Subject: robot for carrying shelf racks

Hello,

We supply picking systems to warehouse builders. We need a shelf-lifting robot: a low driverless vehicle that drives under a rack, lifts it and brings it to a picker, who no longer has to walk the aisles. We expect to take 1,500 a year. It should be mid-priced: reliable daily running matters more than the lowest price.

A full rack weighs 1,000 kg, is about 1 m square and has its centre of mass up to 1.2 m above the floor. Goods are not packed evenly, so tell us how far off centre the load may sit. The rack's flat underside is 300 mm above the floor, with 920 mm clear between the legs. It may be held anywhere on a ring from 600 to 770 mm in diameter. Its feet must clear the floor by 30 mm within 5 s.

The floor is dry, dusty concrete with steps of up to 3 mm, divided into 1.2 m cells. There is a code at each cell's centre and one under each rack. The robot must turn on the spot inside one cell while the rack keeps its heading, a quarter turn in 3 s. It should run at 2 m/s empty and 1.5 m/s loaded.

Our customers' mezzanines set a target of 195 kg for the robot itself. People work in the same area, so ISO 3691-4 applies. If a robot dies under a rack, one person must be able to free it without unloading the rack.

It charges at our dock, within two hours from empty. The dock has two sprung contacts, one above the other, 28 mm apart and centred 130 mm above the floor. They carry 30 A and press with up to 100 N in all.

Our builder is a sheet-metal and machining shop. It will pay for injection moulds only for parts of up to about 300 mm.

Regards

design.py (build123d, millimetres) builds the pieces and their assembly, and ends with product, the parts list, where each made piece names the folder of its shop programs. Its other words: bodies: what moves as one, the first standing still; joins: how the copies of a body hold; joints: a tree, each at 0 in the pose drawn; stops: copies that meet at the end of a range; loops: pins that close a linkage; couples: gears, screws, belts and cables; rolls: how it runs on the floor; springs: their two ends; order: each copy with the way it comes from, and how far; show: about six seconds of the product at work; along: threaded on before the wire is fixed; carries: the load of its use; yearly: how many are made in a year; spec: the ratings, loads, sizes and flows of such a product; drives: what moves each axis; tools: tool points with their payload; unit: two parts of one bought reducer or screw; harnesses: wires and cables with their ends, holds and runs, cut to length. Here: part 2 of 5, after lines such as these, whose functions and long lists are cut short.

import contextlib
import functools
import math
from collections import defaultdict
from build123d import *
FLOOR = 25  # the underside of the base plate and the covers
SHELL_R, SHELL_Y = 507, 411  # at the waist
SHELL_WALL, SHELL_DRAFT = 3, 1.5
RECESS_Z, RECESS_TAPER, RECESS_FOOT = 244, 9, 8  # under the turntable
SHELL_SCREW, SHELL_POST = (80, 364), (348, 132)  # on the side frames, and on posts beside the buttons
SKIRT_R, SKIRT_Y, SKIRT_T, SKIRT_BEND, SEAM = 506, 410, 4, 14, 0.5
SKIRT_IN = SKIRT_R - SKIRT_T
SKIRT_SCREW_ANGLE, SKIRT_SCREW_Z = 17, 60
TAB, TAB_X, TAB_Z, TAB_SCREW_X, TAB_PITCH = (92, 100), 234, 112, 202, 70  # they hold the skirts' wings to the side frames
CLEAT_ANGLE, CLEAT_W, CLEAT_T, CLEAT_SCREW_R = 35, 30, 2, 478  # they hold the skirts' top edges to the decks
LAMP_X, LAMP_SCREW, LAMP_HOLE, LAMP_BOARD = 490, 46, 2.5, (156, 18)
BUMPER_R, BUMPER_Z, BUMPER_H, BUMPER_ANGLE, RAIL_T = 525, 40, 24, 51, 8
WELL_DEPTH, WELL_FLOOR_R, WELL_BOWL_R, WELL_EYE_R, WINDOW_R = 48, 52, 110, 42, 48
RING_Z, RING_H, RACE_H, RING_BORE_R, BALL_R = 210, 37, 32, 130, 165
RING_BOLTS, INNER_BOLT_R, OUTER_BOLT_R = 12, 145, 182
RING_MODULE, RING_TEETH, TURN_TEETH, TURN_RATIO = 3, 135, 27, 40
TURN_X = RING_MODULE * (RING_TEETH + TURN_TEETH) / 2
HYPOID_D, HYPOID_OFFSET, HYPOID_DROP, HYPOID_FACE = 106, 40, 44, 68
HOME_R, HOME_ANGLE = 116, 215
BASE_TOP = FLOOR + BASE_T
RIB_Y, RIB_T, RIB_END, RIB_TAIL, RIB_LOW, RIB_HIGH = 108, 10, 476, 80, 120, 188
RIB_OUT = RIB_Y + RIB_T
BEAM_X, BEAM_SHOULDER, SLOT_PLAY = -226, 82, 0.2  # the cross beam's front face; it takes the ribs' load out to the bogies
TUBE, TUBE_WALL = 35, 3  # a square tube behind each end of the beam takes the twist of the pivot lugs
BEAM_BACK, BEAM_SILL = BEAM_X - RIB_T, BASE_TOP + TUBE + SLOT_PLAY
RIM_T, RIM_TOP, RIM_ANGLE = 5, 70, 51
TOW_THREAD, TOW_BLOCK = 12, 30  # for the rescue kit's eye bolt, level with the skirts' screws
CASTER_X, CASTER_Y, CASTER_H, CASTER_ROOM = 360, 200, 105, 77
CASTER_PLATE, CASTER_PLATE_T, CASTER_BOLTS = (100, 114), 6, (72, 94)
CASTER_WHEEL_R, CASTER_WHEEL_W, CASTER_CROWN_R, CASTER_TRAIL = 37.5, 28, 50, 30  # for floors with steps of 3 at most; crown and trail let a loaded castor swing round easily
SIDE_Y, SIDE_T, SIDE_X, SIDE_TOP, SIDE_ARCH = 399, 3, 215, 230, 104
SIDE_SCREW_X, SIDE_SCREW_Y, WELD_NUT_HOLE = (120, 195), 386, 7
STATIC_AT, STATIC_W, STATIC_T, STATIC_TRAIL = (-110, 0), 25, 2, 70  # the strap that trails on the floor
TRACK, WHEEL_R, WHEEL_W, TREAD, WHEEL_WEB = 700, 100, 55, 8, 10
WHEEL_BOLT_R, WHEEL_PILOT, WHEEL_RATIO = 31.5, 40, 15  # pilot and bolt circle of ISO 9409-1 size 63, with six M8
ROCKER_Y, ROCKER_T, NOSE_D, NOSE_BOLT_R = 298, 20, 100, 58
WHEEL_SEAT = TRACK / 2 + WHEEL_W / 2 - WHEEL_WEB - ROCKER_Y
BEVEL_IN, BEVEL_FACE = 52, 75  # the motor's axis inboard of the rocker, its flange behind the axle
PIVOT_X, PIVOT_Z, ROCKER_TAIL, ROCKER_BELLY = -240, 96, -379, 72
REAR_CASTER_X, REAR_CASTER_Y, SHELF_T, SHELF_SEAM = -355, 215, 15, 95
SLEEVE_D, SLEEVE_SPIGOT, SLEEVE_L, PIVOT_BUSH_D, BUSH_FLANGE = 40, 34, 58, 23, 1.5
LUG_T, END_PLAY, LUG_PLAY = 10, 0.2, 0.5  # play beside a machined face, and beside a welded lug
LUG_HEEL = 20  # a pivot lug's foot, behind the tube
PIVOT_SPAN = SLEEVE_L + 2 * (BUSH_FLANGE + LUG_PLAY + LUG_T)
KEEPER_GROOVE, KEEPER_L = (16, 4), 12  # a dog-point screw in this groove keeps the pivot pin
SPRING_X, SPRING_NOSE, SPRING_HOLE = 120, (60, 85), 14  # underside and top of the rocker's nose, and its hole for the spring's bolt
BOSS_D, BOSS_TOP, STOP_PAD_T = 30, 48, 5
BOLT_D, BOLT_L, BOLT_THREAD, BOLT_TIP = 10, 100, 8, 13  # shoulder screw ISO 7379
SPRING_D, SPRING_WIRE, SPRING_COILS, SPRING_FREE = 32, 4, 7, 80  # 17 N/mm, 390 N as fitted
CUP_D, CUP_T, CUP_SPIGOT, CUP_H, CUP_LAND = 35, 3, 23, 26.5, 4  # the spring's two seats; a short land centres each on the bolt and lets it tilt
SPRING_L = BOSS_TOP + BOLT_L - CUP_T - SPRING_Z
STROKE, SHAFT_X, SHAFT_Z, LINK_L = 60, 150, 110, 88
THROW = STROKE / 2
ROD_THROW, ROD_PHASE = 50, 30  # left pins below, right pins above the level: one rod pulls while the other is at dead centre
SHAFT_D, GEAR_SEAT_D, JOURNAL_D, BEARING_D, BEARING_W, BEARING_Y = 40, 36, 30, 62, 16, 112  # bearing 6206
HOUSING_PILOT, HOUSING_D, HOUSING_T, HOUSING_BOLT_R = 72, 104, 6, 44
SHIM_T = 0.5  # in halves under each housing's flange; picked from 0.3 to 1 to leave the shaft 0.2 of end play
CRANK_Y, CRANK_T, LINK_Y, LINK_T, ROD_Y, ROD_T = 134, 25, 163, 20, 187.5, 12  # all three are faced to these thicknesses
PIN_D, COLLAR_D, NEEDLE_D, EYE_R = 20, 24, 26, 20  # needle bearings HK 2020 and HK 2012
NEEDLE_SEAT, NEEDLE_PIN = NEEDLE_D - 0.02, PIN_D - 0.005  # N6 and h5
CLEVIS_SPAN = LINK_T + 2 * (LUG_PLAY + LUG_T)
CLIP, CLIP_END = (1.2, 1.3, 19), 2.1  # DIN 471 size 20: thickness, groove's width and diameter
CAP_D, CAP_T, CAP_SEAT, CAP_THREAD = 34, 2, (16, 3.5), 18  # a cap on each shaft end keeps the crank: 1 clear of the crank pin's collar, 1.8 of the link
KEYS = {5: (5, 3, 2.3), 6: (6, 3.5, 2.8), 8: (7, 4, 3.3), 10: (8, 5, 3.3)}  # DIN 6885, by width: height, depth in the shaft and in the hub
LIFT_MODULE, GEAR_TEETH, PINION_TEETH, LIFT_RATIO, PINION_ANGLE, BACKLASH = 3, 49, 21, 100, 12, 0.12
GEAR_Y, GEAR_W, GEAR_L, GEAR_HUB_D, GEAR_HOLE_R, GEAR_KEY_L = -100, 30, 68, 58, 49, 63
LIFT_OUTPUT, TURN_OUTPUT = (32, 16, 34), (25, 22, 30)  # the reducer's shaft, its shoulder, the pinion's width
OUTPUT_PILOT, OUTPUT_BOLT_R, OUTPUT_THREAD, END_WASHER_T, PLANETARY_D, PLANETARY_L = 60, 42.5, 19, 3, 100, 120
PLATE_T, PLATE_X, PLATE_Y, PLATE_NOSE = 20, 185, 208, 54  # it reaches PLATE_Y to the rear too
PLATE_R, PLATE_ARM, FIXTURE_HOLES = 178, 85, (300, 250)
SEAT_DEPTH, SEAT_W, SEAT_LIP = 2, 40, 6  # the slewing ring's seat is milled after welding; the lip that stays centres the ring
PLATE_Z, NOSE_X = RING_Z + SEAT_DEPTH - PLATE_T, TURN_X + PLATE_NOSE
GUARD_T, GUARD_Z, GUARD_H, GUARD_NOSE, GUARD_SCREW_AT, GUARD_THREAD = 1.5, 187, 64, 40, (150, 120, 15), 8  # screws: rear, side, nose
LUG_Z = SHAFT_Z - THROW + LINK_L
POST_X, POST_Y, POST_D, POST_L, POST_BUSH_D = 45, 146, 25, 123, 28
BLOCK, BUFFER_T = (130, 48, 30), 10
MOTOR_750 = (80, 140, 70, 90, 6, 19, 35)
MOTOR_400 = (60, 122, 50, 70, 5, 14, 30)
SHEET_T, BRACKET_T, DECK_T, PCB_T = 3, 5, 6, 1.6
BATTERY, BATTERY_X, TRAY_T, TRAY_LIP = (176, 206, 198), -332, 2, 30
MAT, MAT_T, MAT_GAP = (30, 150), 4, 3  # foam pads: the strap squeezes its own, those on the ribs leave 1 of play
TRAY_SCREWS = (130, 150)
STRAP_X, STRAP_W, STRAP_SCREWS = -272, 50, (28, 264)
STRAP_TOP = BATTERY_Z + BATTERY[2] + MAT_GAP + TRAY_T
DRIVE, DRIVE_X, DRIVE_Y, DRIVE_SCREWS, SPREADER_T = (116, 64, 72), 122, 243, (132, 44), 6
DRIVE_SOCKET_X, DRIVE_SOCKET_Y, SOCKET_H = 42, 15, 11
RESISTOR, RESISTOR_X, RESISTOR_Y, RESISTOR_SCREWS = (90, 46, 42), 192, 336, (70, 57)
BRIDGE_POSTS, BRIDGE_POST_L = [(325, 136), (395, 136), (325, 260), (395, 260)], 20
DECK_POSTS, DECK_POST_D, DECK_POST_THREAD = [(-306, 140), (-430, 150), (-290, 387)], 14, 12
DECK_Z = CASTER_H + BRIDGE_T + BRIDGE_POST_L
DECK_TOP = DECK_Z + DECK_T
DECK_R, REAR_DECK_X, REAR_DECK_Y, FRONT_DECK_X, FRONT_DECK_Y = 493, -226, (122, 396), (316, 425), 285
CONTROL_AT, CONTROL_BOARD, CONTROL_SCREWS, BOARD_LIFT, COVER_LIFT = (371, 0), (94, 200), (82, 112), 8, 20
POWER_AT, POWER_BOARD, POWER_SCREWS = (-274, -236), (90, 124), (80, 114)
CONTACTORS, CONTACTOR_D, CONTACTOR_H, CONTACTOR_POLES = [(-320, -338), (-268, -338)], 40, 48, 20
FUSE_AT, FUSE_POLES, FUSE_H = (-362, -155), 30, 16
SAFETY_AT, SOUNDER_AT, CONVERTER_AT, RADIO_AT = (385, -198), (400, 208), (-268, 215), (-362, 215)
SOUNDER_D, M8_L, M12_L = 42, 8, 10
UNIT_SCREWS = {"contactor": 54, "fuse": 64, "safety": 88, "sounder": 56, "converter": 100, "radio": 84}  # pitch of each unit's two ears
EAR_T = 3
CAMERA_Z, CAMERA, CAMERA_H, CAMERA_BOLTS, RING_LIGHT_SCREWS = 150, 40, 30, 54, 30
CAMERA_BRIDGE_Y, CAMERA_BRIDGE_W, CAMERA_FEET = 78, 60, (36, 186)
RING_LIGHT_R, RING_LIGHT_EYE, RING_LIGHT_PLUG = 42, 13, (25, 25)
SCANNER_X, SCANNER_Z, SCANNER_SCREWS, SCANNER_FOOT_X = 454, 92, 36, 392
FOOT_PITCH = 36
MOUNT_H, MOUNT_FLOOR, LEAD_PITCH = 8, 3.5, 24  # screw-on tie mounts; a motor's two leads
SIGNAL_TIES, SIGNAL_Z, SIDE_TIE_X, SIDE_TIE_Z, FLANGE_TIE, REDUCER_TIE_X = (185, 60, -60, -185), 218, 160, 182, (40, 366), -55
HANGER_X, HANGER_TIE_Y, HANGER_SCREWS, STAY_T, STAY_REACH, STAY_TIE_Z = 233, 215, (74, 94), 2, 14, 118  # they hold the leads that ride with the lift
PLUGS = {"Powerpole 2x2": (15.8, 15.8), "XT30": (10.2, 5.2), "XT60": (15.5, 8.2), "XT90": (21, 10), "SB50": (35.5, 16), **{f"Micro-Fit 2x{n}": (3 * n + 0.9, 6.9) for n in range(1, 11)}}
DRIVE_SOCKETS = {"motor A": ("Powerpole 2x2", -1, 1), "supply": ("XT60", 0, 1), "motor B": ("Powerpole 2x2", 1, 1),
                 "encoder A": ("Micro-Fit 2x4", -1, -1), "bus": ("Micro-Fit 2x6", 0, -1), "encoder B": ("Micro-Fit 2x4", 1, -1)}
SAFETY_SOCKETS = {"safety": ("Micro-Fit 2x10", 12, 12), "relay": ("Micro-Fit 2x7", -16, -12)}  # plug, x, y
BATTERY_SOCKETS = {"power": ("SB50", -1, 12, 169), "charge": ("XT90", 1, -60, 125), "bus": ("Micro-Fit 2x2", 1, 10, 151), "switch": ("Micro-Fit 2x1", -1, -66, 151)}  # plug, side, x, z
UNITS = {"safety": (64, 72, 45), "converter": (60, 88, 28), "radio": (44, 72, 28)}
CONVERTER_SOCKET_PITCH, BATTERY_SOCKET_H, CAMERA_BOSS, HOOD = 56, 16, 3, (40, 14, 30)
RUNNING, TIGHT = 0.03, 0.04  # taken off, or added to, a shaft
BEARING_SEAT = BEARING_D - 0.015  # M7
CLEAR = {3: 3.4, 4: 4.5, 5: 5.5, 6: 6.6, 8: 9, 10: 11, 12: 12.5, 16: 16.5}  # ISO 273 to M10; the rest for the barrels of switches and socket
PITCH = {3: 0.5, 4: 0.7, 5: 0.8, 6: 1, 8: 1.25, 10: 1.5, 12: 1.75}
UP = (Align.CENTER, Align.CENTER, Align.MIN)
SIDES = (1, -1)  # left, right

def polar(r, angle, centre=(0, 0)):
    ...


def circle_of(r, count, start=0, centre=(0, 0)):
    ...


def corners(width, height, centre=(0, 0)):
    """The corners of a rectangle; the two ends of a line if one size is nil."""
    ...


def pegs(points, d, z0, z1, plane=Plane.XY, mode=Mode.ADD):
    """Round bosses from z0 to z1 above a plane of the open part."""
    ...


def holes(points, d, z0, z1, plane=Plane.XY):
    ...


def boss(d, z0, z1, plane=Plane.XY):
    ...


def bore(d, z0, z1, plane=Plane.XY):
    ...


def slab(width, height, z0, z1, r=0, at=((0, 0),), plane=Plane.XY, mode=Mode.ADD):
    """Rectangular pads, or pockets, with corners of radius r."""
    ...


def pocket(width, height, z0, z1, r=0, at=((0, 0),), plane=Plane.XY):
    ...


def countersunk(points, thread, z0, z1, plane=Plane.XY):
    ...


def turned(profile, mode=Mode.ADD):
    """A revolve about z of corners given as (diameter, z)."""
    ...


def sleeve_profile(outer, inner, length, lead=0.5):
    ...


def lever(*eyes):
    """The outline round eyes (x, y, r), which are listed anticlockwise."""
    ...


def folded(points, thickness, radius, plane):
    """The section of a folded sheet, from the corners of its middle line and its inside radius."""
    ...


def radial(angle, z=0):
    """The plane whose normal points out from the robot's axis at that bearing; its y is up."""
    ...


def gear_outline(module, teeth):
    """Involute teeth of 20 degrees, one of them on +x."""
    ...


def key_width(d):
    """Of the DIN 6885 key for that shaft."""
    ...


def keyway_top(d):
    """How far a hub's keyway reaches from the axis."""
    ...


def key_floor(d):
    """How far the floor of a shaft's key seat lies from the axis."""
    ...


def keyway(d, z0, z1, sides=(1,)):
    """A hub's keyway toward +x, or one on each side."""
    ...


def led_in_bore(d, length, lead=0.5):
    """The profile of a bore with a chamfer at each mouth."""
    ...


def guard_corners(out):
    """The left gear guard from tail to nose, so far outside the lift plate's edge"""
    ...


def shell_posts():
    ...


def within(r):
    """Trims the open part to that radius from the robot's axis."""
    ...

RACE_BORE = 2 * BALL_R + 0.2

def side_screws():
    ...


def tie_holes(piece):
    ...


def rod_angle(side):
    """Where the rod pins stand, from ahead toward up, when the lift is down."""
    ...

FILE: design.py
def make_towing_block():
    """It backs the end rim, and is tapped through it for the eye bolt."""
    face = SKIRT_IN - RIM_T
    with BuildPart() as block:
        slab(TOW_BLOCK + 2, TOW_BLOCK, BASE_TOP, RIM_TOP, at=[(face + 1 - TOW_BLOCK / 2, 0)])
        within(face)
        bore(TOW_THREAD, face - TOW_BLOCK - 1, face + 1, radial(0, SKIRT_SCREW_Z))
        bore(5, face - 10, face + 1, radial(0, BUMPER_Z))  # room for the tap of the bumper's middle screw
    return block.part


def make_side_frame():
    top, foot = RECESS_Z - SHELL_WALL, BASE_TOP + SIDE_T / 2
    section = [(SIDE_SCREW_Y - SIDE_Y - 9, foot), (SIDE_T / 2, foot), (SIDE_T / 2, top - SIDE_T / 2), (SHELL_SCREW[1] - SIDE_Y - 12, top - SIDE_T / 2)]
    with BuildPart() as frame:
        extrude(folded(section, SIDE_T, SIDE_T, Plane.YZ), SIDE_X, both=True)
        pocket(SIDE_X, 2 * SIDE_Y, SIDE_TOP, top, at=corners(2 * SHELL_SCREW[0] + 30 + SIDE_X, 0))
        with BuildSketch(Plane.XZ.offset(-SIDE_T)):  # the wheel comes off through this arch
            SlotCenterToCenter(2 * WHEEL_R, 2 * SIDE_ARCH, rotation=90)
        extrude(amount=40, mode=Mode.SUBTRACT)
        pocket(56, 90, -SIDE_T, 0, 16, corners(SIDE_ARCH + TAB_SCREW_X, 0, (0, 105)), Plane.XZ)
        taps = [(x, SIGNAL_Z) for x in SIGNAL_TIES] + corners(2 * SIDE_TIE_X, LEAD_PITCH, (0, SIDE_TIE_Z)) + corners(2 * TAB_SCREW_X, TAB_PITCH, (0, TAB_Z))
        holes(taps, 4, -SIDE_T, 0, Plane.XZ)
        holes(corners(2 * FLANGE_TIE[0], 0, (0, FLANGE_TIE[1] - SIDE_Y)), 4, top - SIDE_T, top)
        holes([(x, y - SIDE_Y) for x, y in side_screws() if y > 0], CLEAR[6], BASE_TOP, BASE_TOP + SIDE_T)
        holes(corners(2 * SHELL_SCREW[0], 0, (0, SHELL_SCREW[1] - SIDE_Y)), WELD_NUT_HOLE, top - SIDE_T, top)
    return frame.part


def make_pivot_lug():
    """It stands on the base plate, and reaches forward over the tube and the cross beam."""
    r, nose, foot, step = EYE_R - 1, BEAM_X - PIVOT_X, BASE_TOP - PIVOT_Z, BEAM_SILL - PIVOT_Z
    back = BEAM_BACK - TUBE - PIVOT_X
    with BuildPart() as part:
        extrude(lever((back - LUG_HEEL, step, 0), (back - LUG_HEEL, foot, 0), (back, foot, 0), (back, step, 0), (nose, step, 0), (0, 0, r)), LUG_T)
        bore(PIN_D, 0, LUG_T)
        holes([(LUG_T / 2, 0)], 5, 0, EYE_R, Plane.ZX)
    return part.part


def make_stop_boss():
    with BuildPart() as part:
        boss(BOSS_D, 0, BOSS_TOP - BASE_TOP)
        bore(BOLT_THREAD, 0, BOSS_TOP - BASE_TOP)
    return part.part


def make_stop_pad():
    return plain_ring(BOSS_D, BOLT_D + 2, STOP_PAD_T)


def make_static_strap():
    toe = STATIC_T / 2 - FLOOR
    with BuildPart() as strap:
        extrude(folded([(12, -STATIC_T / 2), (-16, -STATIC_T / 2), (20 - STATIC_TRAIL, toe), (-STATIC_TRAIL, toe)], STATIC_T, 12, Plane.XZ), STATIC_W / 2, both=True)
        bore(CLEAR[5], -STATIC_T, 0)
    return strap.part


def make_deck_post():
    with BuildPart() as post:
        boss(DECK_POST_D, 0, DECK_Z - BASE_TOP)
        tapped_end(5, DECK_POST_THREAD, Plane.XY.offset(DECK_Z - BASE_TOP))
    return post.part


def tapped_end(thread, depth, plane):
    """A blind tapped hole under the plane, with the drill's run-on."""
    pitch = PITCH[thread]
    bore(thread, -depth, 0, plane)
    bore(round(thread - pitch + 0.01, 1), -depth - 3 * pitch, 0, plane)


def make_caster_plate():
    with BuildPart() as plate:
        slab(*CASTER_PLATE, -CASTER_PLATE_T, 0, 12)
        boss(76, -12, 0)
        holes(corners(*CASTER_BOLTS), CLEAR[10], -CASTER_PLATE_T, 0)
        turned([(0, -12), (40.1, -12), (40.1, -9.05), (56.1, -9.05), (56.1, -2.95), (0, -2.95)], Mode.SUBTRACT)
    return plate.part


def make_caster_fork():
    axle = CASTER_WHEEL_R - CASTER_H
    with BuildPart() as fork:
        turned([(0, -22), (72, -22), (76, -20), (76, -12.5), (40, -12.5), (40, -9), (56, -9), (56, -3), (0, -3)])
        extrude(Plane.XZ * lever((-CASTER_TRAIL, axle, 15), (30, -21, 0), (-34, -21, 0)), 7.5, both=True)
        holes([(-CASTER_TRAIL, axle)], 15.06, -8, 8, Plane.XZ)
    return fork.part


def make_caster_wheels():
    face = 7.7 + CASTER_WHEEL_W
    shoulder = CASTER_WHEEL_R - CASTER_CROWN_R + math.sqrt(CASTER_CROWN_R**2 - (CASTER_WHEEL_W / 2) ** 2)
    with BuildPart() as wheels:
        with BuildSketch(Plane.XZ) as section:
            with BuildLine():
                flanks = Polyline((shoulder, face), (30, face), (29, face - 3), (12, face - 3), (12, face), (0, face), (0, 0), (7.5, 0), (7.5, 7.7), (shoulder, 7.7))
                RadiusArc(flanks @ 1, flanks @ 0, -CASTER_CROWN_R)
            make_face()
            fillet(section.vertices().group_by(Axis.X)[-1], 3)
        revolve(section.sketch, Axis.Z)
        mirror(about=Plane.XY)
    return wheels.part


# ======== Motors and reducers


def motor_bolts(motor):
    return circle_of(motor[3] / 2, 4, 45)


def rotor_profile(motor, play=0):
    square, length, _, _, _, shaft, out = motor
    core = 0.52 * square + 10 * play
    return [(0, 12 - length - play), (shaft + play, 12 - length - play), (shaft + play, -length / 2 - play), (core, -length / 2 - play), (core, play - 16), (shaft + play, play - 16), (shaft + play, out), (0, out)]


def stator(motor):
    """Flange, winding, brake and encoder cap in a row, with the hood that the leads leave."""
    square, length, pilot, _, bolt, _, _ = motor
    with BuildPart() as part:
        slab(square, square, -10, 0, 5)
        with BuildSketch(Plane.XY.offset(-length)) as section:
            Rectangle(square, square)
            chamfer(section.vertices(), 0.31 * square)
        extrude(amount=length - 10)
        for seam in (24, 58):
            with BuildSketch(Plane.XY.offset(seam - length)):
                add(section.sketch_local)
                offset(amount=-0.8, mode=Mode.SUBTRACT)
            extrude(amount=1, mode=Mode.SUBTRACT)
        boss(pilot, 0, 3)
        slab(HOOD[0], HOOD[1] + 4, 15 - length, 15 + HOOD[2] - length, 2, [(0, square / 2 + HOOD[1] / 2 - 2)])
        holes(motor_bolts(motor), CLEAR[bolt], -10, 0)
        turned(rotor_profile(motor, 0.05), Mode.SUBTRACT)
    return part.part


def shaft_key(d, z0, z1):
    top = keyway_top(d) - 0.3
    slab(top, key_width(d), z0, z1, at=[(top / 2, 0)])


def rotor(motor):
    with BuildPart() as part:
        turned(rotor_profile(motor))
        shaft_key(motor[5], 8, motor[6] - 3)
    return part.part


def reducer_input(motor, reach):
    shaft = motor[5]
    with BuildPart() as part:
        boss(INPUT_D, 6, reach)
        bore(shaft, 6, motor[6] + 1)
        keyway(shaft, 6, motor[6] + 1)
    return part.part


def motor_seat(motor, reach, plane):
    """Pilot, tapped holes and the room for the input shaft, in a reducer's housing."""
    bore(motor[2] + 0.05, 0, 4, plane)
    bore(motor[5] + 8, 0, 6, plane)
    bore(INPUT_D + 0.05, 5.95, reach + 0.05, plane)
    holes(motor_bolts(motor), motor[4], 0, 14, plane)


WHEEL_MOTOR_SEAT = Plane((-BEVEL_FACE, 0, -BEVEL_IN), x_dir=(0, 1, 0), z_dir=(1, 0, 0))
LIFT_MOTOR_SEAT = Plane((0, 0, -PLANETARY_L), x_dir=(-1, 0, 0), z_dir=(0, 0, 1))
TURN_MOTOR_SEAT = Plane((HYPOID_OFFSET, HYPOID_FACE, -HYPOID_DROP), x_dir=(0, 0, 1), z_dir=(0, -1, 0))
BOX_FACES = [Plane((REDUCER_TIE_X, side * MOTOR_750[0] / 2, -BEVEL_IN), x_dir=(1, 0, 0), z_dir=(0, side, 0)) for side in SIDES]  # the bevel box's tapped sides
INPUT_D, INPUT_REACH, HYPOID_REACH = 29.6, 49.8, 72


def make_stator_750():
    return stator(MOTOR_750)


def make_rotor_750():
    return rotor(MOTOR_750)


def make_stator_400():
    return stator(MOTOR_400)


def make_rotor_400():
    return rotor(MOTOR_400)


def carrier_profile(play=0):
    return [(0, -66 - play), (50 + play, -66 - play), (50 + play, 5 - play), (76 + play, 5 - play), (76 + play, 40 + play), (50 + play, 40 + play), (50 + play, WHEEL_SEAT), (0, WHEEL_SEAT)]


def make_wheel_reducer():
    with BuildPart() as housing:
        boss(NOSE_D - RUNNING, 0, WHEEL_SEAT - 14.5)
        chamfer(housing.edges().sort_by(Axis.Z)[-1], 1)
        boss(2 * NOSE_BOLT_R + 14, MOTOR_750[0] / 2 - BEVEL_IN, 0)
        slab(MOTOR_750[0], MOTOR_750[0], 0, BEVEL_FACE + 40, 5, plane=WHEEL_MOTOR_SEAT)
        holes(circle_of(NOSE_BOLT_R, 8, 22.5), 6, -12, 0)
        for face in BOX_FACES:
            holes(corners(0, LEAD_PITCH), 4, -7, 0, face)
        turned(carrier_profile(0.05), Mode.SUBTRACT)
        motor_seat(MOTOR_750, INPUT_REACH, WHEEL_MOTOR_SEAT)
    return housing.part


def make_wheel_flange():
    with BuildPart() as flange:
        turned(carrier_profile())
        boss(82, WHEEL_SEAT - 14, WHEEL_SEAT)
        boss(WHEEL_PILOT - RUNNING, WHEEL_SEAT, WHEEL_SEAT + 6)
        holes(circle_of(WHEEL_BOLT_R, 6), 8, WHEEL_SEAT - 13, WHEEL_SEAT)
    return flange.part


def make_wheel_input():
    return reducer_input(MOTOR_750, INPUT_REACH)


def output_bolts(centre=(0, 0)):
    return circle_of(OUTPUT_BOLT_R, 4, 45, centre)


def output_profile(output, play=0):
    collar, shoulder = output[0] + 8 + play, output[1]
    return [(0, -70 - play), (50 + play, -70 - play), (50 + play, play - 20), (collar, play - 20), (collar, shoulder), (0, shoulder)]


def output_face(output):
    boss(OUTPUT_PILOT - RUNNING, 0, 4)
    holes(output_bolts(), 8, -OUTPUT_THREAD, 0)
    turned(output_profile(output, 0.05), Mode.SUBTRACT)


def output_end(output):
    return output[1] + output[2] - 0.5


def output_shaft(output):
    (d, shoulder, _), end = output, output_end(output)
    with BuildPart() as shaft:
        turned(output_profile(output))
        boss(d, shoulder, end)
        chamfer(shaft.edges().sort_by(Axis.Z)[-1], 0.5)
        shaft_key(d, shoulder + 1, end - 1)
        bore(8, end - OUTPUT_THREAD, end)
    return shaft.part


def make_lift_output():
    return output_shaft(LIFT_OUTPUT)


def make_turn_output():
    return output_shaft(TURN_OUTPUT)


make_lift_input = make_wheel_input


def make_lift_reducer():
    with BuildPart() as housing:
        boss(PLANETARY_D, 40 - PLANETARY_L, 0)
        slab(MOTOR_750[0], MOTOR_750[0], 0, 40, 5, plane=LIFT_MOTOR_SEAT)
        output_face(LIFT_OUTPUT)
        motor_seat(MOTOR_750, INPUT_REACH, LIFT_MOTOR_SEAT)
    return housing.part


def make_turn_reducer():
    with BuildPart() as housing:
        boss(HYPOID_D, -80, 0)
        fillet(housing.edges().sort_by(Axis.Z)[0], 6)
        slab(MOTOR_400[0], MOTOR_400[0], 0, 18, 5, plane=TURN_MOTOR_SEAT)
        boss(52, 0, HYPOID_REACH + 10, TURN_MOTOR_SEAT)
        output_face(TURN_OUTPUT)
        motor_seat(MOTOR_400, HYPOID_REACH, TURN_MOTOR_SEAT)
    return housing.part


def make_turn_input():
    return reducer_input(MOTOR_400, HYPOID_REACH)


# ======== Rockers and wheels


def make_rocker_plate():
    """Its x and y are the robot's x and z."""
    axle, pivot = (0, WHEEL_R), (PIVOT_X, PIVOT_Z)
    (low, high), nose, top = SPRING_NOSE, SPRING_X + 22, CASTER_H + SHELF_T
    with BuildPart() as plate:
        with BuildSketch() as outline:
            Polygon((nose, low), (nose, high), (0, high), (0, top), (ROCKER_TAIL, top), (ROCKER_TAIL, CASTER_H - 10), (ROCKER_TAIL + SHELF_SEAM, ROCKER_BELLY), (0, ROCKER_BELLY), (0, low), align=None)
            for centre, r in ((axle, NOSE_BOLT_R + 12), (pivot, SLEEVE_D / 2 + 7)):
                with Locations(centre):
                    Circle(r)
            fillet(outline.vertices(), 6)
        extrude(amount=ROCKER_T)
        holes([axle], NOSE_D, 0, ROCKER_T)
        holes(circle_of(NOSE_BOLT_R, 8, 22.5, axle), CLEAR[6], 0, ROCKER_T)
        holes([pivot], SLEEVE_SPIGOT, 0, ROCKER_T)
        holes([(ROCKER_T / 2, SPRING_X)], SPRING_HOLE, *SPRING_NOSE, Plane.ZX)
    return plate.part


SLEEVE_PROFILE = [(SLEEVE_SPIGOT - 1.1, 0), (SLEEVE_SPIGOT - 0.1, 0.5), (SLEEVE_SPIGOT - 0.1, ROCKER_T), (SLEEVE_D, ROCKER_T), (SLEEVE_D, SLEEVE_L)]


def solid_of(profile):
    """Closes a turned outside to the axis."""
    return [(0, profile[0][1]), *profile, (0, profile[-1][1])]


def make_rocker_sleeve():
    with BuildPart() as sleeve:
        turned(solid_of(SLEEVE_PROFILE))
        bore(PIVOT_BUSH_D, 0, SLEEVE_L)
    return sleeve.part


def make_caster_shelf():
    (x, y), reach, tail = (size / 2 for size in CASTER_PLATE), ROCKER_Y - REAR_CASTER_Y, ROCKER_TAIL - REAR_CASTER_X
    with BuildPart() as shelf:
        with BuildSketch() as outline:
            Polygon((-x, -y), (x, -y), (x, 0), (tail + SHELF_SEAM, reach - 12), (tail + SHELF_SEAM, reach), (tail, reach), (-x, y), align=None)
            fillet(outline.vertices().filter_by_position(Axis.Y, -y, reach - 1), 12)
        extrude(amount=SHELF_T)
        holes(corners(*CASTER_BOLTS), 10, 0, SHELF_T)
        bore(48, 0, SHELF_T)
    return shelf.part


def make_pivot_bush():
    with BuildPart() as bush:
        turned([(PIN_D, -20), (PIVOT_BUSH_D - 1, -20), (PIVOT_BUSH_D + TIGHT, -19), (PIVOT_BUSH_D + TIGHT, 0), (30, 0), (30, BUSH_FLANGE), (PIN_D, BUSH_FLANGE)])
    return bush.part


def clip_end(d, z):
    """A journal's end with a DIN 471 groove that begins at z."""
    _, width, floor = CLIP
    return grooved_end(d, floor, z, z + width, z + width + CLIP_END)


def grooved_end(d, floor, z0, z1, end):
    return [(d, z0), (floor, z0), (floor, z1), (d, z1), (d, end - 0.5), (d - 1, end)]


def headed_pin(journal):
    return [(COLLAR_D - 1, -3), (COLLAR_D, -2.5), (COLLAR_D, 0), (journal[0][0], 0), *journal]


def collared_pin(y, width):
    """Pressed into a crank; its journal carries an eye of that width at y."""
    seat, collar = PIN_D + TIGHT, y - CRANK_Y - END_PLAY
    return [(seat - 1, 0), (seat, 1), (seat, CRANK_T), (COLLAR_D, CRANK_T), (COLLAR_D, collar), (NEEDLE_PIN, collar), *clip_end(NEEDLE_PIN, collar + width + 2 * END_PLAY)]


PIN_PROFILES = {
    "pivot": headed_pin(grooved_end(PIN_D - RUNNING, KEEPER_GROOVE[0], (LUG_T - KEEPER_GROOVE[1]) / 2, (LUG_T + KEEPER_GROOVE[1]) / 2, PIVOT_SPAN + 1)),
    "lug": headed_pin(clip_end(NEEDLE_PIN, CLEVIS_SPAN + 2 * LUG_PLAY)),
    "crank": collared_pin(LINK_Y, LINK_T),
    "rod": collared_pin(ROD_Y, ROD_T),
}


def pin(kind):
    with BuildPart() as part:
        turned(solid_of(PIN_PROFILES[kind]))
    return part.part


def make_pivot_pin():
    return pin("pivot")


def make_keeper_screw():
    with BuildPart() as screw:
        turned(solid_of([(3.5, -KEEPER_L), (3.5, 2.5 - KEEPER_L), (5, 3 - KEEPER_L), (5, 0)]))
        hex_socket(2.5, 0, 3)
    return screw.part


def make_spring_bolt():
    with BuildPart() as screw:
        turned(solid_of([*shank(BOLT_THREAD, BOLT_TIP), (BOLT_THREAD, 0), (BOLT_D, 0), (BOLT_D, BOLT_L), (16, BOLT_L), (16, BOLT_L + 6), (14, BOLT_L + 7)]))
        hex_socket(5, BOLT_L + 7, 4)
    return screw.part


CUP_PROFILE = [(CUP_D, 0), (CUP_D, CUP_T), (CUP_SPIGOT, CUP_T), (CUP_SPIGOT, CUP_H - 1), (CUP_SPIGOT - 2, CUP_H)]


def make_spring_seat():
    with BuildPart() as seat:
        turned([*CUP_PROFILE, (SPRING_HOLE, CUP_H), (SPRING_HOLE, CUP_LAND), (CLEAR[BOLT_D], CUP_LAND - 0.3 * (SPRING_HOLE - CLEAR[BOLT_D])), (CLEAR[BOLT_D], 0)])
    return seat.part


def make_wheel_spring():
    return plain_ring(SPRING_D, SPRING_D - 2 * SPRING_WIRE, SPRING_L)


HUB_D, HUB_PAD_D, HUB_WALL, HUB_FILLET = 2 * (WHEEL_R - TREAD), 92, 7, 5


def hub_inside(stock=0):
    """The cast inside from rim to seat, run on through the machining stock."""
    bore_d, web = HUB_D - 2 * HUB_WALL, WHEEL_W - HUB_WALL
    return [(bore_d + (web + stock) / 16, -stock), (bore_d, web), (HUB_PAD_D + 12, web), (HUB_PAD_D - 4 * stock, WHEEL_W - WHEEL_WEB - stock)]


def make_wheel_hub():
    seat, web = WHEEL_W - WHEEL_WEB, WHEEL_W - HUB_WALL
    with BuildPart() as hub:
        turned([(WHEEL_PILOT + 1, seat), (WHEEL_PILOT, seat + 0.5), (WHEEL_PILOT, WHEEL_W), (HUB_D, WHEEL_W), (HUB_D, 0), *hub_inside()])
        fillet(hub.edges().filter_by_position(Axis.Z, web, web), HUB_FILLET)
        holes(circle_of(WHEEL_BOLT_R, 6), CLEAR[8], seat, WHEEL_W)
    return hub.part


def make_tread():
    with BuildPart() as tread:
        turned([(HUB_D, 0), (2 * WHEEL_R, 0), (2 * WHEEL_R, WHEEL_W), (HUB_D, WHEEL_W)])
        fillet(tread.edges().filter_by(GeomType.CIRCLE).group_by(SortBy.RADIUS)[-1], 4)
    return tread.part


# ======== Lift

SHOULDER_Y = BEARING_Y - END_PLAY / 2
SHAFT_END = CRANK_Y + CRANK_T + END_PLAY
JOURNAL = [(JOURNAL_D, SHOULDER_Y), (JOURNAL_D, SHAFT_END - 0.5), (JOURNAL_D - 1, SHAFT_END)]
GEAR_SEAT = [(GEAR_SEAT_D - 1, -SHOULDER_Y), (GEAR_SEAT_D - 0.01, 2 - SHOULDER_Y), (GEAR_SEAT_D - 0.01, GEAR_Y + GEAR_L), (SHAFT_D, GEAR_Y + GEAR_L)]  # h6, with a lead-in and a shoulder
GEAR_KEY_Y, CRANK_SEAT_L = GEAR_Y + GEAR_L / 2, 40


def key_seats(side):
    """On the shaft's +x or -x side: the diameter there, the seat's middle and its length. The cranks' seats run out at the ends."""
    middle = CRANK_Y + (CRANK_SEAT_L - key_width(JOURNAL_D)) / 2
    return [(JOURNAL_D, end * middle, CRANK_SEAT_L) for end in SIDES] + [(GEAR_SEAT_D, GEAR_KEY_Y, GEAR_KEY_L)] * (side > 0)


def make_cross_shaft():
    with BuildPart() as shaft:
        turned(solid_of([*[(d, -z) for d, z in reversed(JOURNAL)], *GEAR_SEAT, (SHAFT_D, SHOULDER_Y), *JOURNAL]))
        for side in SIDES:
            end = Plane((0, 0, side * SHAFT_END), z_dir=(0, 0, side))
            bore(CAP_SEAT[0], -CAP_SEAT[1], 0, end)
            tapped_end(6, CAP_THREAD, end)
            for d, z, length in key_seats(side):
                with BuildSketch(Plane.YZ.offset(side * key_floor(d))):
                    with Locations((0, z)):
                        SlotOverall(length, key_width(d), rotation=90)
                extrude(amount=side * d / 2, mode=Mode.SUBTRACT)
    return shaft.part


CAP_SPIGOT, CAP_FOOT = CAP_SEAT[0] - 0.2, 0.5 - CAP_SEAT[1]
CAP_PROFILE = [(CAP_SPIGOT - 1, CAP_FOOT), (CAP_SPIGOT, CAP_FOOT + 0.5), (CAP_SPIGOT, 0), (CAP_D, 0), (CAP_D, CAP_T)]


def make_shaft_cap():
    with BuildPart() as cap:
        turned(solid_of(CAP_PROFILE))
        countersunk([(0, 0)], 6, CAP_FOOT, CAP_T)
    return cap.part


def make_crank_key():
    width = key_width(JOURNAL_D)
    with BuildPart() as key:
        slab(width, CRANK_T, 0, KEYS[width][0])
    return key.part


def make_gear_key():
    width = key_width(GEAR_SEAT_D)
    with BuildPart() as key:
        with BuildSketch():
            SlotOverall(GEAR_KEY_L, width, rotation=90)
        extrude(amount=KEYS[width][0])
    return key.part


BEARING_FLOOR = BEARING_Y + BEARING_W - SHIM_T - RIB_OUT
HOUSING_SPIGOT = HOUSING_PILOT - 0.08
HOUSING_OUTSIDE = [(HOUSING_SPIGOT - 1, -RIB_T), (HOUSING_SPIGOT, 0.5 - RIB_T), (HOUSING_SPIGOT, 0), (HOUSING_D, 0), (HOUSING_D, HOUSING_T),
                   (HOUSING_PILOT, HOUSING_T), (HOUSING_PILOT, BEARING_FLOOR + 2.5), (HOUSING_PILOT - 1, BEARING_FLOOR + 3)]
HOUSING_INSIDE = [(BEARING_D + 2, -RIB_T), (BEARING_SEAT, 1 - RIB_T), (BEARING_SEAT, BEARING_FLOOR), (BEARING_D - 6, BEARING_FLOOR), (BEARING_D - 6, BEARING_FLOOR + 3)]


def make_bearing_housing():
    with BuildPart() as housing:
        turned(HOUSING_OUTSIDE + HOUSING_INSIDE[::-1])
        holes(circle_of(HOUSING_BOLT_R, 4, 45), CLEAR[8], 0, HOUSING_T)
    return housing.part


def plain_ring(outer, inner, length):
    with BuildPart() as ring:
        boss(outer, 0, length)
        bore(inner, 0, length)
    return ring.part


def make_bearing_outer_ring():
    return plain_ring(BEARING_D, 40.5, BEARING_W)


def make_bearing_inner_ring():
    return plain_ring(40.4, JOURNAL_D, BEARING_W)


def make_housing_shim():
    with BuildPart() as shim:
        boss(HOUSING_D, 0, SHIM_T)
        bore(HOUSING_PILOT + 1, 0, SHIM_T)
        holes(circle_of(HOUSING_BOLT_R, 4, 45), CLEAR[8], 0, SHIM_T)
        split(bisect_by=Plane.ZX.offset(1))
    return shim.part


SPACER = (40, JOURNAL_D + 0.2, CRANK_Y - BEARING_Y - BEARING_W)


def make_crank_spacer():
    return plain_ring(*SPACER)


def make_circlip_20():
    d, (thickness, _, groove) = PIN_D, CLIP
    with BuildPart() as clip:
        boss(groove + 0.23 * d, 0, thickness)
        pegs(corners(0, 6, (d / 2 + 1.5, 0)), 5, 0, thickness)
        bore(groove, 0, thickness)
        holes(corners(0, 6, (d / 2 + 1.5, 0)), 2, 0, thickness)
        pocket(d, 1.5, 0, thickness, at=[(d / 2, 0)])
    return clip.part


def crank_pins(side):
    """In the crank's own plane: when the lift is down, its x points ahead and its y down."""
    return [(0, THROW), polar(ROD_THROW, -rod_angle(side))]


def crank(side):
    lift_pin, rod_pin = crank_pins(side)
    with BuildPart() as part:
        extrude(lever((0, 0, JOURNAL_D - 1), (*lift_pin, EYE_R - 1), (*rod_pin, EYE_R - 2)), CRANK_T)
        holes([lift_pin, rod_pin], PIN_D, 0, CRANK_T)
        bore(JOURNAL_D, 0, CRANK_T)
        keyway(JOURNAL_D, 0, CRANK_T, SIDES)
    return part.part


def make_left_crank():
    return crank(1)


def make_right_crank():
    return crank(-1)


def eye_bar(length, thickness):
    with BuildPart() as bar:
        with BuildSketch() as outline:
            Rectangle(length, EYE_R)
            with Locations(*corners(length, 0)):
                Circle(EYE_R)
            fillet([v for v in outline.vertices() if abs(v.Y) > 1], 25)
        extrude(amount=thickness)
        holes(corners(length, 0), NEEDLE_SEAT, 0, thickness)
    return bar.part


def make_lift_link():
    return eye_bar(LINK_L, LINK_T)


def make_coupling_rod():
    return eye_bar(2 * SHAFT_X, ROD_T)


def make_link_bearing():
    return plain_ring(NEEDLE_D, PIN_D + RUNNING, LINK_T)  # F8 under the needles, once pressed in


def make_rod_bearing():
    return plain_ring(NEEDLE_D, PIN_D + RUNNING, ROD_T)


def make_crank_pin():
    return pin("crank")


def make_rod_pin():
    return pin("rod")


def make_lug_pin():
    return pin("lug")


SET_SCREW_Z = (GEAR_W + GEAR_L) / 2


def make_lift_gear():
    with BuildPart() as gear:
        extrude(gear_outline(LIFT_MODULE, GEAR_TEETH), GEAR_W, dir=(0, 0, 1))
        boss(GEAR_HUB_D, 0, GEAR_L)
        turned(solid_of(led_in_bore(GEAR_SEAT_D, GEAR_L)), Mode.SUBTRACT)
        keyway(GEAR_SEAT_D, 0, GEAR_L)
        holes(circle_of(GEAR_HOLE_R, 6, 30), 22, 0, GEAR_W)
        holes([(0, SET_SCREW_Z)], 6, 0, GEAR_HUB_D, Plane.YZ)
    return gear.part


def pinion(module, teeth, output):
    d, _, width = output
    with BuildPart() as part:
        extrude(gear_outline(module, teeth), width, dir=(0, 0, 1))
        turned(solid_of(led_in_bore(d, width)), Mode.SUBTRACT)
        keyway(d, 0, width)
    return part.part


def make_lift_pinion():
    return pinion(LIFT_MODULE, PINION_TEETH, LIFT_OUTPUT)


def make_turn_pinion():
    return pinion(RING_MODULE, TURN_TEETH, TURN_OUTPUT)


def make_end_washer():
    return plain_ring(40, 8.4, END_WASHER_T)

def make_guide_block():
    """The four bush seats are bored in one set-up of the welded frame. The links keep the table level, so one short bush a post is enough."""
    length, depth, height = BLOCK
    with BuildPart() as block:
        slab(length, depth, 0, height, at=[(0, RIB_OUT + depth / 2 - POST_Y)])
        fillet(block.edges().filter_by(Axis.Z).group_by(Axis.Y)[-1], 16)
        holes(corners(2 * POST_X, 0), POST_BUSH_D, 0, height)
    return block.part


def make_guide_bush():
    with BuildPart() as bush:
        turned(sleeve_profile(POST_BUSH_D + TIGHT, POST_D + 0.08, BLOCK[2]))
    return bush.part


def make_guide_post():
    with BuildPart() as post:
        boss(POST_D, 0, POST_L)
        chamfer(post.edges().filter_by(GeomType.CIRCLE), 1)
    return post.part


def make_buffer_ring():
    return plain_ring(42, POST_D + 2, BUFFER_T)


def guard_screws(side):
    """Where a gear guard is screwed to the lift plate's edge; z = 0 is the plate's underside."""
    rear, flank, nose = GUARD_SCREW_AT
    seats = [(-PLATE_Y, rear, 180), (-flank, PLATE_Y, 90), (flank, PLATE_Y, 90), (NOSE_X, nose, 0)]
    return [Plane((x, side * y, PLATE_T / 2), z_dir=(*polar(1, side * bearing), 0)) for x, y, bearing in seats]


def hanger_screws():
    return [Plane((HANGER_X, y, PLATE_T / 2), z_dir=(1, 0, 0)) for y in HANGER_SCREWS]


LIP_R, POST_SEAT = RING_BORE_R - 0.03, POST_D - TIGHT


def make_lift_plate():
    home, arm, seat = polar(HOME_R, HOME_ANGLE), PLATE_Y - PLATE_ARM, PLATE_T - SEAT_DEPTH
    with BuildPart() as plate:
        with BuildSketch() as outline:
            Circle(PLATE_R)
            for reach, end in ((PLATE_X, 1), (PLATE_Y, -1)):
                with Locations(*corners(0, PLATE_Y + PLATE_ARM, (end * (reach + PLATE_ARM) / 2, 0))):
                    Rectangle(reach - PLATE_ARM, arm)
            Rectangle(PLATE_X, 2 * PLATE_ARM, align=(Align.MIN, Align.CENTER))
            Rectangle(NOSE_X, 2 * PLATE_NOSE, align=(Align.MIN, Align.CENTER))
            Rectangle(HANGER_X, HANGER_SCREWS[1] + 14, align=Align.MIN)
            fillet(outline.vertices().filter_by_position(Axis.X, -NOSE_X, NOSE_X - 1), 10)
            fillet(outline.vertices().group_by(Axis.X)[-1], 24)
        extrude(amount=PLATE_T)
        bore(2 * (RING_BORE_R - SEAT_LIP), 0, PLATE_T)
        pegs([home], 36, 0, PLATE_T)
        turned([(2 * LIP_R, seat), (2 * (LIP_R + SEAT_W), seat), (2 * (LIP_R + SEAT_W), PLATE_T), (2 * LIP_R, PLATE_T)], Mode.SUBTRACT)
        pocket(SEAT_W, SEAT_W, seat, PLATE_T, at=[(LIP_R, 0)])  # the cutter's way in
        holes([home], CLEAR[12], 0, PLATE_T)
        holes(circle_of(INNER_BOLT_R, RING_BOLTS), 10, 0, PLATE_T)
        holes([(TURN_X, 0)], OUTPUT_PILOT, 0, PLATE_T)
        countersunk(output_bolts((TURN_X, 0)), 8, 0, PLATE_T)
        holes(corners(2 * POST_X, 2 * POST_Y), POST_SEAT, 0, PLATE_T)
        holes(corners(*FIXTURE_HOLES), CLEAR[6], 0, PLATE_T)
        for edge in guard_screws(1) + guard_screws(-1) + hanger_screws():
            tapped_end(4, GUARD_THREAD, edge)
    return plate.part


def make_lead_hanger():
    """It reaches from the lift plate's edge, under the gear guard, to the turn motor's leads. Its x and y are the robot's y and z."""
    first, last, axis = HANGER_SCREWS[0] - 8, HANGER_SCREWS[1] + 10, PLATE_Z - HYPOID_DROP
    top, tip = PLATE_Z + PLATE_T - 2, HANGER_TIE_Y + 12
    with BuildPart() as hanger:
        with BuildSketch() as outline:
            Polygon((first, top), (first, axis + 10), (last + 30, axis - 21), (tip, axis - 21), (tip, axis + 21), (last, axis + 21), (last, top), align=None)
            fillet(outline.vertices(), 5)
        extrude(amount=SHEET_T)
        holes([(y, PLATE_Z + PLATE_T / 2) for y in HANGER_SCREWS], CLEAR[4], 0, SHEET_T)
        holes(corners(0, LEAD_PITCH, (HANGER_TIE_Y, axis)), 4, 0, SHEET_T)
    return hanger.part


def make_lead_stay():
    """It hangs under the home switch's nut, and holds the switch's cable below the plug."""
    leg, tie = -STAY_REACH - STAY_T / 2, STAY_TIE_Z - PLATE_Z
    with BuildPart() as stay:
        extrude(folded([(12, -STAY_T / 2), (leg, -STAY_T / 2), (leg, tie - 12)], STAY_T, STAY_T, Plane.XZ), 12, both=True)
        bore(CLEAR[12], -STAY_T, 0)
        holes([(0, tie)], 4, -STAY_REACH - STAY_T, -STAY_REACH, Plane.YZ)
    return stay.part


def make_gear_guard():
    """Closes the gap under the raised turntable. With its second row of holes it serves, upside down, on the right."""
    bends, row = guard_corners(GUARD_T / 2), GUARD_Z + GUARD_H / 2 - PLATE_Z - PLATE_T / 2
    with BuildPart() as guard:
        extrude(folded([(bends[0][0], SEAM), *bends, (bends[-1][0], SEAM)], GUARD_T, GUARD_T, Plane.XY), GUARD_H / 2, both=True)
        for seat in guard_screws(1):
            for z in (-row, row):
                bore(CLEAR[5], -1, 2 * GUARD_T, Plane((seat.origin.X, seat.origin.Y, z), z_dir=seat.z_dir))
    return guard.part


def make_lift_lug():
    """Tapped for the set screw that keeps its pin from turning."""
    with BuildPart() as part:
        extrude(lever((-26, LUG_Z - PLATE_Z, 0), (26, LUG_Z - PLATE_Z, 0), (0, 0, EYE_R - 1)), LUG_T)
        bore(PIN_D + RUNNING, 0, LUG_T)
        holes([(0, LUG_T / 2)], 5, 0, 2 * EYE_R, Plane.YZ)
    return part.part


RACE_BOLT_SEAT = 20


def make_inner_race():
    with BuildPart() as race:
        boss(2 * BALL_R, 0, RACE_H)
        with Locations((0, 0, RING_H / 2)):
            Torus(BALL_R, 6)  # the row of balls
        bore(2 * RING_BORE_R, 0, RACE_H)
        holes(circle_of(INNER_BOLT_R, RING_BOLTS), CLEAR[10], 0, RACE_H)
        holes(circle_of(INNER_BOLT_R, RING_BOLTS), 18, RACE_BOLT_SEAT, RACE_H)
        boss(7, RING_BORE_R - 10, RING_BORE_R + 1, radial(15, RING_H / 2))  # grease nipple
    return race.part


def make_geared_race():
    with BuildPart() as race:
        extrude(Pos(0, 0, RING_H - RACE_H) * gear_outline(RING_MODULE, RING_TEETH), RACE_H, dir=(0, 0, 1))
        bore(RACE_BORE, 0, RING_H)
        with Locations((0, 0, RING_H / 2)):
            Torus(BALL_R, 6.1, mode=Mode.SUBTRACT)
        holes(circle_of(OUTER_BOLT_R, RING_BOLTS), 10, RING_H - 20, RING_H)
    return race.part


def make_camera_window():
    with BuildPart() as glass:
        boss(2 * WINDOW_R, 0, 2)
    return glass.part


# ======== Electrics


def socket(plug, plane, height=SOCKET_H):
    width, depth = PLUGS[plug]
    slab(width + 3.4, depth + 3.4, 0, height, 1, plane=plane)
    pocket(width + 0.4, depth + 0.4, 0, height, plane=plane)
    if plug[:2] in ("XT", "SB"):  # two contacts, with a wall between
        pegs(corners(width / 2, 0), 0.45 * depth, 0, height - 2, plane)
        slab(1, depth + 0.4, 0, height, plane=plane)
    if plug.startswith("Powerpole"):  # four cells
        slab(1, depth + 0.4, 0, height, plane=plane)
        slab(width + 0.4, 1, 0, height, plane=plane)


def unit_screws(unit, at=(0, 0)):
    return corners(UNIT_SCREWS[unit], 0, at) if unit == "fuse" else corners(0, UNIT_SCREWS[unit], at)


def ears(unit, width):
    size = (UNIT_SCREWS[unit] + 12, width)
    slab(*(size if unit == "fuse" else size[::-1]), 0, EAR_T, 5)
    holes(unit_screws(unit), CLEAR[4], 0, EAR_T)


def boxed_unit(unit):
    width, length, height = UNITS[unit]
    slab(width, length, 0, height, 3)
    ears(unit, width - 8)
    return Plane.XY.offset(height)


def battery_socket(name):
    _, side, x, z = BATTERY_SOCKETS[name]
    return Plane((x, side * BATTERY[1] / 2, z), x_dir=(1, 0, 0), z_dir=(0, side, 0))


def make_battery():
    with BuildPart() as battery:
        slab(*BATTERY[:2], 0, BATTERY[2])
        fillet(battery.edges(), 5)
        pocket(TRAY_SCREWS[0] + 16, TRAY_SCREWS[1] + 16, 0, 9, 8)  # it stands on its rim, over the tray's screws
        pocket(60, 120, BATTERY[2] - 32, BATTERY[2], 10)
        slab(16, 120, BATTERY[2] - 10, BATTERY[2])  # handle
        slab(12, 16, 2, TRAY_LIP, at=[(-BATTERY[0] / 2, 75)])  # the wrong way round, this key lands on the tray's wide lip
        for name, (plug, *_) in BATTERY_SOCKETS.items():
            socket(plug, battery_socket(name), BATTERY_SOCKET_H)
    return battery.part


def make_battery_tray():
    lip, width = BATTERY[0] / 2 + 1 + TRAY_T / 2, BATTERY[1] - 12
    with BuildPart() as tray:
        extrude(folded([(-lip, TRAY_LIP), (-lip, TRAY_T / 2), (lip, TRAY_T / 2), (lip, TRAY_LIP)], TRAY_T, TRAY_T, Plane.XZ), width / 2, both=True)
        pocket(16, 80, 0, TRAY_LIP, at=corners(0, width, (-lip, 0)))
        holes(corners(*TRAY_SCREWS), CLEAR[5], 0, TRAY_T)
    return tray.part


def make_battery_strap():
    leg, top, foot, toe = RIB_OUT + TRAY_T / 2, STRAP_TOP - TRAY_T / 2, DECK_TOP + TRAY_T / 2, STRAP_SCREWS[1] / 2 + 8
    with BuildPart() as strap:
        extrude(folded([(-toe, foot), (-leg, foot), (-leg, top), (leg, top), (leg, foot), (toe, foot)], TRAY_T, TRAY_T, Plane.YZ), STRAP_W / 2, both=True)
        holes(corners(*STRAP_SCREWS), CLEAR[5], DECK_TOP, DECK_TOP + TRAY_T)
    return strap.part


def make_battery_pad():
    with BuildPart() as pad:
        slab(*MAT, 0, MAT_T, 4)
    return pad.part


def drive_socket(name):
    _, i, j = DRIVE_SOCKETS[name]
    return Plane((i * DRIVE_SOCKET_X, j * DRIVE_SOCKET_Y, DRIVE[2]))


RESISTOR_SOCKETS = {name: (plug, Plane((DRIVE[0] / 2, 0, z), x_dir=(0, 1, 0), z_dir=(1, 0, 0))) for name, plug, z in (("chopper", "XT30", 32), ("thermostat", "Micro-Fit 2x1", 15))}


def make_servo_drive():
    with BuildPart() as drive:
        slab(*DRIVE[:2], 0, DRIVE[2], 3)
        pocket(4, 6, 10, DRIVE[2], at=[(x, side * DRIVE[1] / 2) for x in range(-45, 46, 9) for side in SIDES])
        slab(DRIVE_SCREWS[0] + 12, DRIVE[1], 0, EAR_T + 1, 3)
        holes(corners(*DRIVE_SCREWS), CLEAR[5], 0, EAR_T + 1)
        for name, (plug, *_) in DRIVE_SOCKETS.items():
            socket(plug, drive_socket(name))
        for plug, foot in RESISTOR_SOCKETS.values():
            socket(plug, foot)
    return drive.part


def make_braking_resistor():
    length, width, height = RESISTOR
    with BuildPart() as resistor:
        slab(length, RESISTOR_SCREWS[1] + 11, 0, EAR_T)
        slab(length, width, 0, height)
        pocket(length, 3, height - 5, height, at=[(0, y) for y in range(-18, 19, 6)])
        holes(corners(*RESISTOR_SCREWS), CLEAR[4], 0, EAR_T)
    return resistor.part


def make_heat_spreader():
    with BuildPart() as plate:
        slab(DRIVE_SCREWS[0] + 18, DRIVE[1] + 6, 0, SPREADER_T, 5)
        holes(corners(*DRIVE_SCREWS), CLEAR[6], 0, SPREADER_T)
    return plate.part


def cleat_screws():
    return corners(*polar(2 * CLEAT_SCREW_R, CLEAT_ANGLE))


def deck(piece, x, y, posts, board_screws, units):
    """A plate between the limits x and y, cut back to clear the skirt, and tapped for all that stands on it."""
    on_it = lambda points: [p for p in points if min(x) < p[0] < max(x) and min(y) < p[1] < max(y)]
    with BuildPart() as plate:
        with BuildSketch() as outline:
            Circle(DECK_R)
            with Locations((sum(x) / 2, sum(y) / 2)):
                Rectangle(abs(x[1] - x[0]), abs(y[1] - y[0]), mode=Mode.INTERSECT)
            fillet(outline.vertices(), 6)
        extrude(amount=DECK_T)
        holes(posts, CLEAR[6], 0, DECK_T)  # wide, for the welded frame's scatter
        for thread, points in ((3, board_screws), (4, units + tie_holes(piece) + on_it(cleat_screws())), (5, on_it(shell_posts()))):
            if points:
                holes(points, thread, 0, DECK_T)
    return plate.part


FRONT_POSTS = [(x, side * y) for x, y in BRIDGE_POSTS[1:3] for side in SIDES]
REAR_POSTS = {side: [(x, side * y) for x, y in DECK_POSTS] for side in SIDES}


def strap_screws(side):
    return [(x, y) for x, y in corners(*STRAP_SCREWS, (STRAP_X, 0)) if side * y > 0]


def make_control_deck():
    units = unit_screws("safety", SAFETY_AT) + unit_screws("sounder", SOUNDER_AT)
    return deck("Control deck", FRONT_DECK_X, (-FRONT_DECK_Y, FRONT_DECK_Y), FRONT_POSTS, corners(*CONTROL_SCREWS, CONTROL_AT), units)


def make_power_deck():
    units = unit_screws("fuse", FUSE_AT) + [p for at in CONTACTORS for p in unit_screws("contactor", at)] + strap_screws(-1)
    return deck("Power deck", (-SHELL_R, REAR_DECK_X), [-y for y in REAR_DECK_Y], REAR_POSTS[-1], corners(*POWER_SCREWS, POWER_AT), units)


def make_radio_deck():
    units = unit_screws("converter", CONVERTER_AT) + unit_screws("radio", RADIO_AT) + strap_screws(1)
    return deck("Radio deck", (-SHELL_R, REAR_DECK_X), REAR_DECK_Y, REAR_POSTS[1], [], units)


BOARD_CORNER, BOARD_HOLE = 3, 3.2


def board(size, screws, hole=BOARD_HOLE):
    with BuildPart() as part:
        slab(*size, 0, PCB_T, BOARD_CORNER)
        holes(corners(*screws), hole, 0, PCB_T)
    return part.part


def make_control_board():
    return board(CONTROL_BOARD, CONTROL_SCREWS)


def make_power_board():
    return board(POWER_BOARD, POWER_SCREWS)


def make_lamp_board():
    return board(LAMP_BOARD, (2 * LAMP_SCREW, 0), LAMP_HOLE)


def make_ring_light():
    with BuildPart() as part:
        boss(2 * RING_LIGHT_R, 0, PCB_T)
        bore(2 * RING_LIGHT_EYE, 0, PCB_T)
        holes(corners(RING_LIGHT_SCREWS, RING_LIGHT_SCREWS), BOARD_HOLE, 0, PCB_T)
    return part.part


COVER_T = 1


def make_control_cover():
    side = CONTROL_BOARD[0] / 2 + 2.5
    with BuildPart() as cover:
        extrude(folded([(-side, -COVER_LIFT - 4), (-side, COVER_T / 2), (side, COVER_T / 2), (side, -COVER_LIFT - 4)], COVER_T, COVER_T, Plane.XZ), CONTROL_SCREWS[1] / 2 + 6, both=True)
        holes(corners(*CONTROL_SCREWS), CLEAR[3], 0, COVER_T)
        pocket(56, 4, 0, COVER_T, 1.5, [(0, y) for y in range(-40, 41, 16)])
    return cover.part


def make_safety_controller():
    with BuildPart() as unit:
        top = boxed_unit("safety")
        for plug, x, y in SAFETY_SOCKETS.values():
            socket(plug, Plane(top.origin + Vector(x, y)))
    return unit.part


def make_converter():
    with BuildPart() as unit:
        top = boxed_unit("converter")
        for plug, side in (("Micro-Fit 2x1", -1), ("Micro-Fit 2x2", 1)):
            socket(plug, Plane(top.origin + Vector(0, side * CONVERTER_SOCKET_PITCH / 2)))
    return unit.part


def make_radio():
    with BuildPart() as unit:
        top = boxed_unit("radio")
        socket("Micro-Fit 2x3", top)
        with Locations(top), Locations(*corners(0, 52)):  # aerials
            Cone(5, 3.5, 62, align=UP)
    return unit.part


def make_sounder():
    with BuildPart() as unit:
        turned([(0, 0), (SOUNDER_D, 0), (SOUNDER_D, 18), (SOUNDER_D - 4, 20), (8, 20), (8, 16), (0, 16)])
        ears("sounder", 14)
    return unit.part


STUD_L, TAG_T = 10, 1  # terminal studs, and the ring tag under each nut


def make_contactor():
    with BuildPart() as unit:
        boss(CONTACTOR_D, 0, CONTACTOR_H)
        fillet(unit.edges().sort_by(Axis.Z)[-1], 2)
        ears("contactor", 16)
        pegs(corners(CONTACTOR_POLES, 0), 5, CONTACTOR_H, CONTACTOR_H + STUD_L)
    return unit.part


BUSBAR_T = 2


def make_busbar():
    pitch = CONTACTORS[1][0] - CONTACTORS[0][0] - CONTACTOR_POLES
    with BuildPart() as bar:
        with BuildSketch():
            SlotCenterToCenter(pitch, 15)
        extrude(amount=BUSBAR_T)
        holes(corners(pitch, 0), CLEAR[5], 0, BUSBAR_T)
    return bar.part


def make_main_fuse():
    with BuildPart() as unit:
        slab(50, 22, 0, FUSE_H, 3)
        ears("fuse", 16)
        slab(14, 12, FUSE_H, FUSE_H + 6, 1)
        pegs(corners(FUSE_POLES, 0), 5, FUSE_H, FUSE_H + STUD_L)
    return unit.part


def make_camera_bridge():
    leg, top, foot, toe = CAMERA_BRIDGE_Y - SHEET_T / 2, CAMERA_Z + SHEET_T / 2, BASE_TOP + SHEET_T / 2, CAMERA_FEET[1] / 2 + 8
    with BuildPart() as bridge:
        extrude(folded([(-toe, foot), (-leg, foot), (-leg, top), (leg, top), (leg, foot), (toe, foot)], SHEET_T, 4, Plane.YZ), CAMERA_BRIDGE_W / 2, both=True)
        holes(corners(*CAMERA_FEET), CLEAR[5], BASE_TOP, BASE_TOP + SHEET_T)
        holes(corners(0, CAMERA_BOLTS), CLEAR[4], CAMERA_Z, CAMERA_Z + SHEET_T)
    return bridge.part


CAMERA_SOCKET = Plane((CAMERA / 2, 0, CAMERA_H / 2), z_dir=(1, 0, 0))


def make_camera():
    face = CAMERA_H + CAMERA_BOSS
    with BuildPart() as camera:
        slab(CAMERA, CAMERA, 0, CAMERA_H, 3)
        boss(8, 0, M8_L, CAMERA_SOCKET)
        slab(16, CAMERA_BOLTS + 12, 0, EAR_T, 5)
        holes(corners(0, CAMERA_BOLTS), CLEAR[4], 0, EAR_T)
        pegs(corners(RING_LIGHT_SCREWS, RING_LIGHT_SCREWS), 6, CAMERA_H, face)
        holes(corners(RING_LIGHT_SCREWS, RING_LIGHT_SCREWS), 3, face - 7, face)
        turned([(0, CAMERA_H), (18, CAMERA_H), (18, face + 8), (22, face + 8), (22, face + 19), (17, face + 19), (14, face + 17), (0, face + 18)])
    return camera.part


def make_scanner_bracket():
    foot, top, web = BASE_TOP + BRACKET_T / 2, SCANNER_Z - BRACKET_T / 2, SCANNER_FOOT_X + 22
    with BuildPart() as bracket:
        extrude(folded([(SCANNER_FOOT_X - 10, foot), (web, foot), (web, top), (SCANNER_X + 27, top)], BRACKET_T, BRACKET_T, Plane.XZ), 28, both=True)
        holes(corners(0, FOOT_PITCH, (SCANNER_FOOT_X, 0)), CLEAR[5], BASE_TOP, BASE_TOP + BRACKET_T)
        holes(corners(SCANNER_SCREWS, SCANNER_SCREWS, (SCANNER_X, 0)), CLEAR[4], SCANNER_Z - BRACKET_T, SCANNER_Z)
    return bracket.part


SCANNER_W = 50
SCANNER_SOCKET = Plane((0, -SCANNER_W / 2 - 5, 18), z_dir=(0, -1, 0))


def make_scanner():
    with BuildPart() as scanner:
        slab(SCANNER_W, SCANNER_W + 10, 0, 42, 6)
        boss(12, 0, M12_L, SCANNER_SOCKET)
        turned([(0, 42), (48, 42), (42, 68), (44, 68), (44, 73), (0, 73)])
        holes(corners(SCANNER_SCREWS, SCANNER_SCREWS), 4, 0, 9)
    return scanner.part
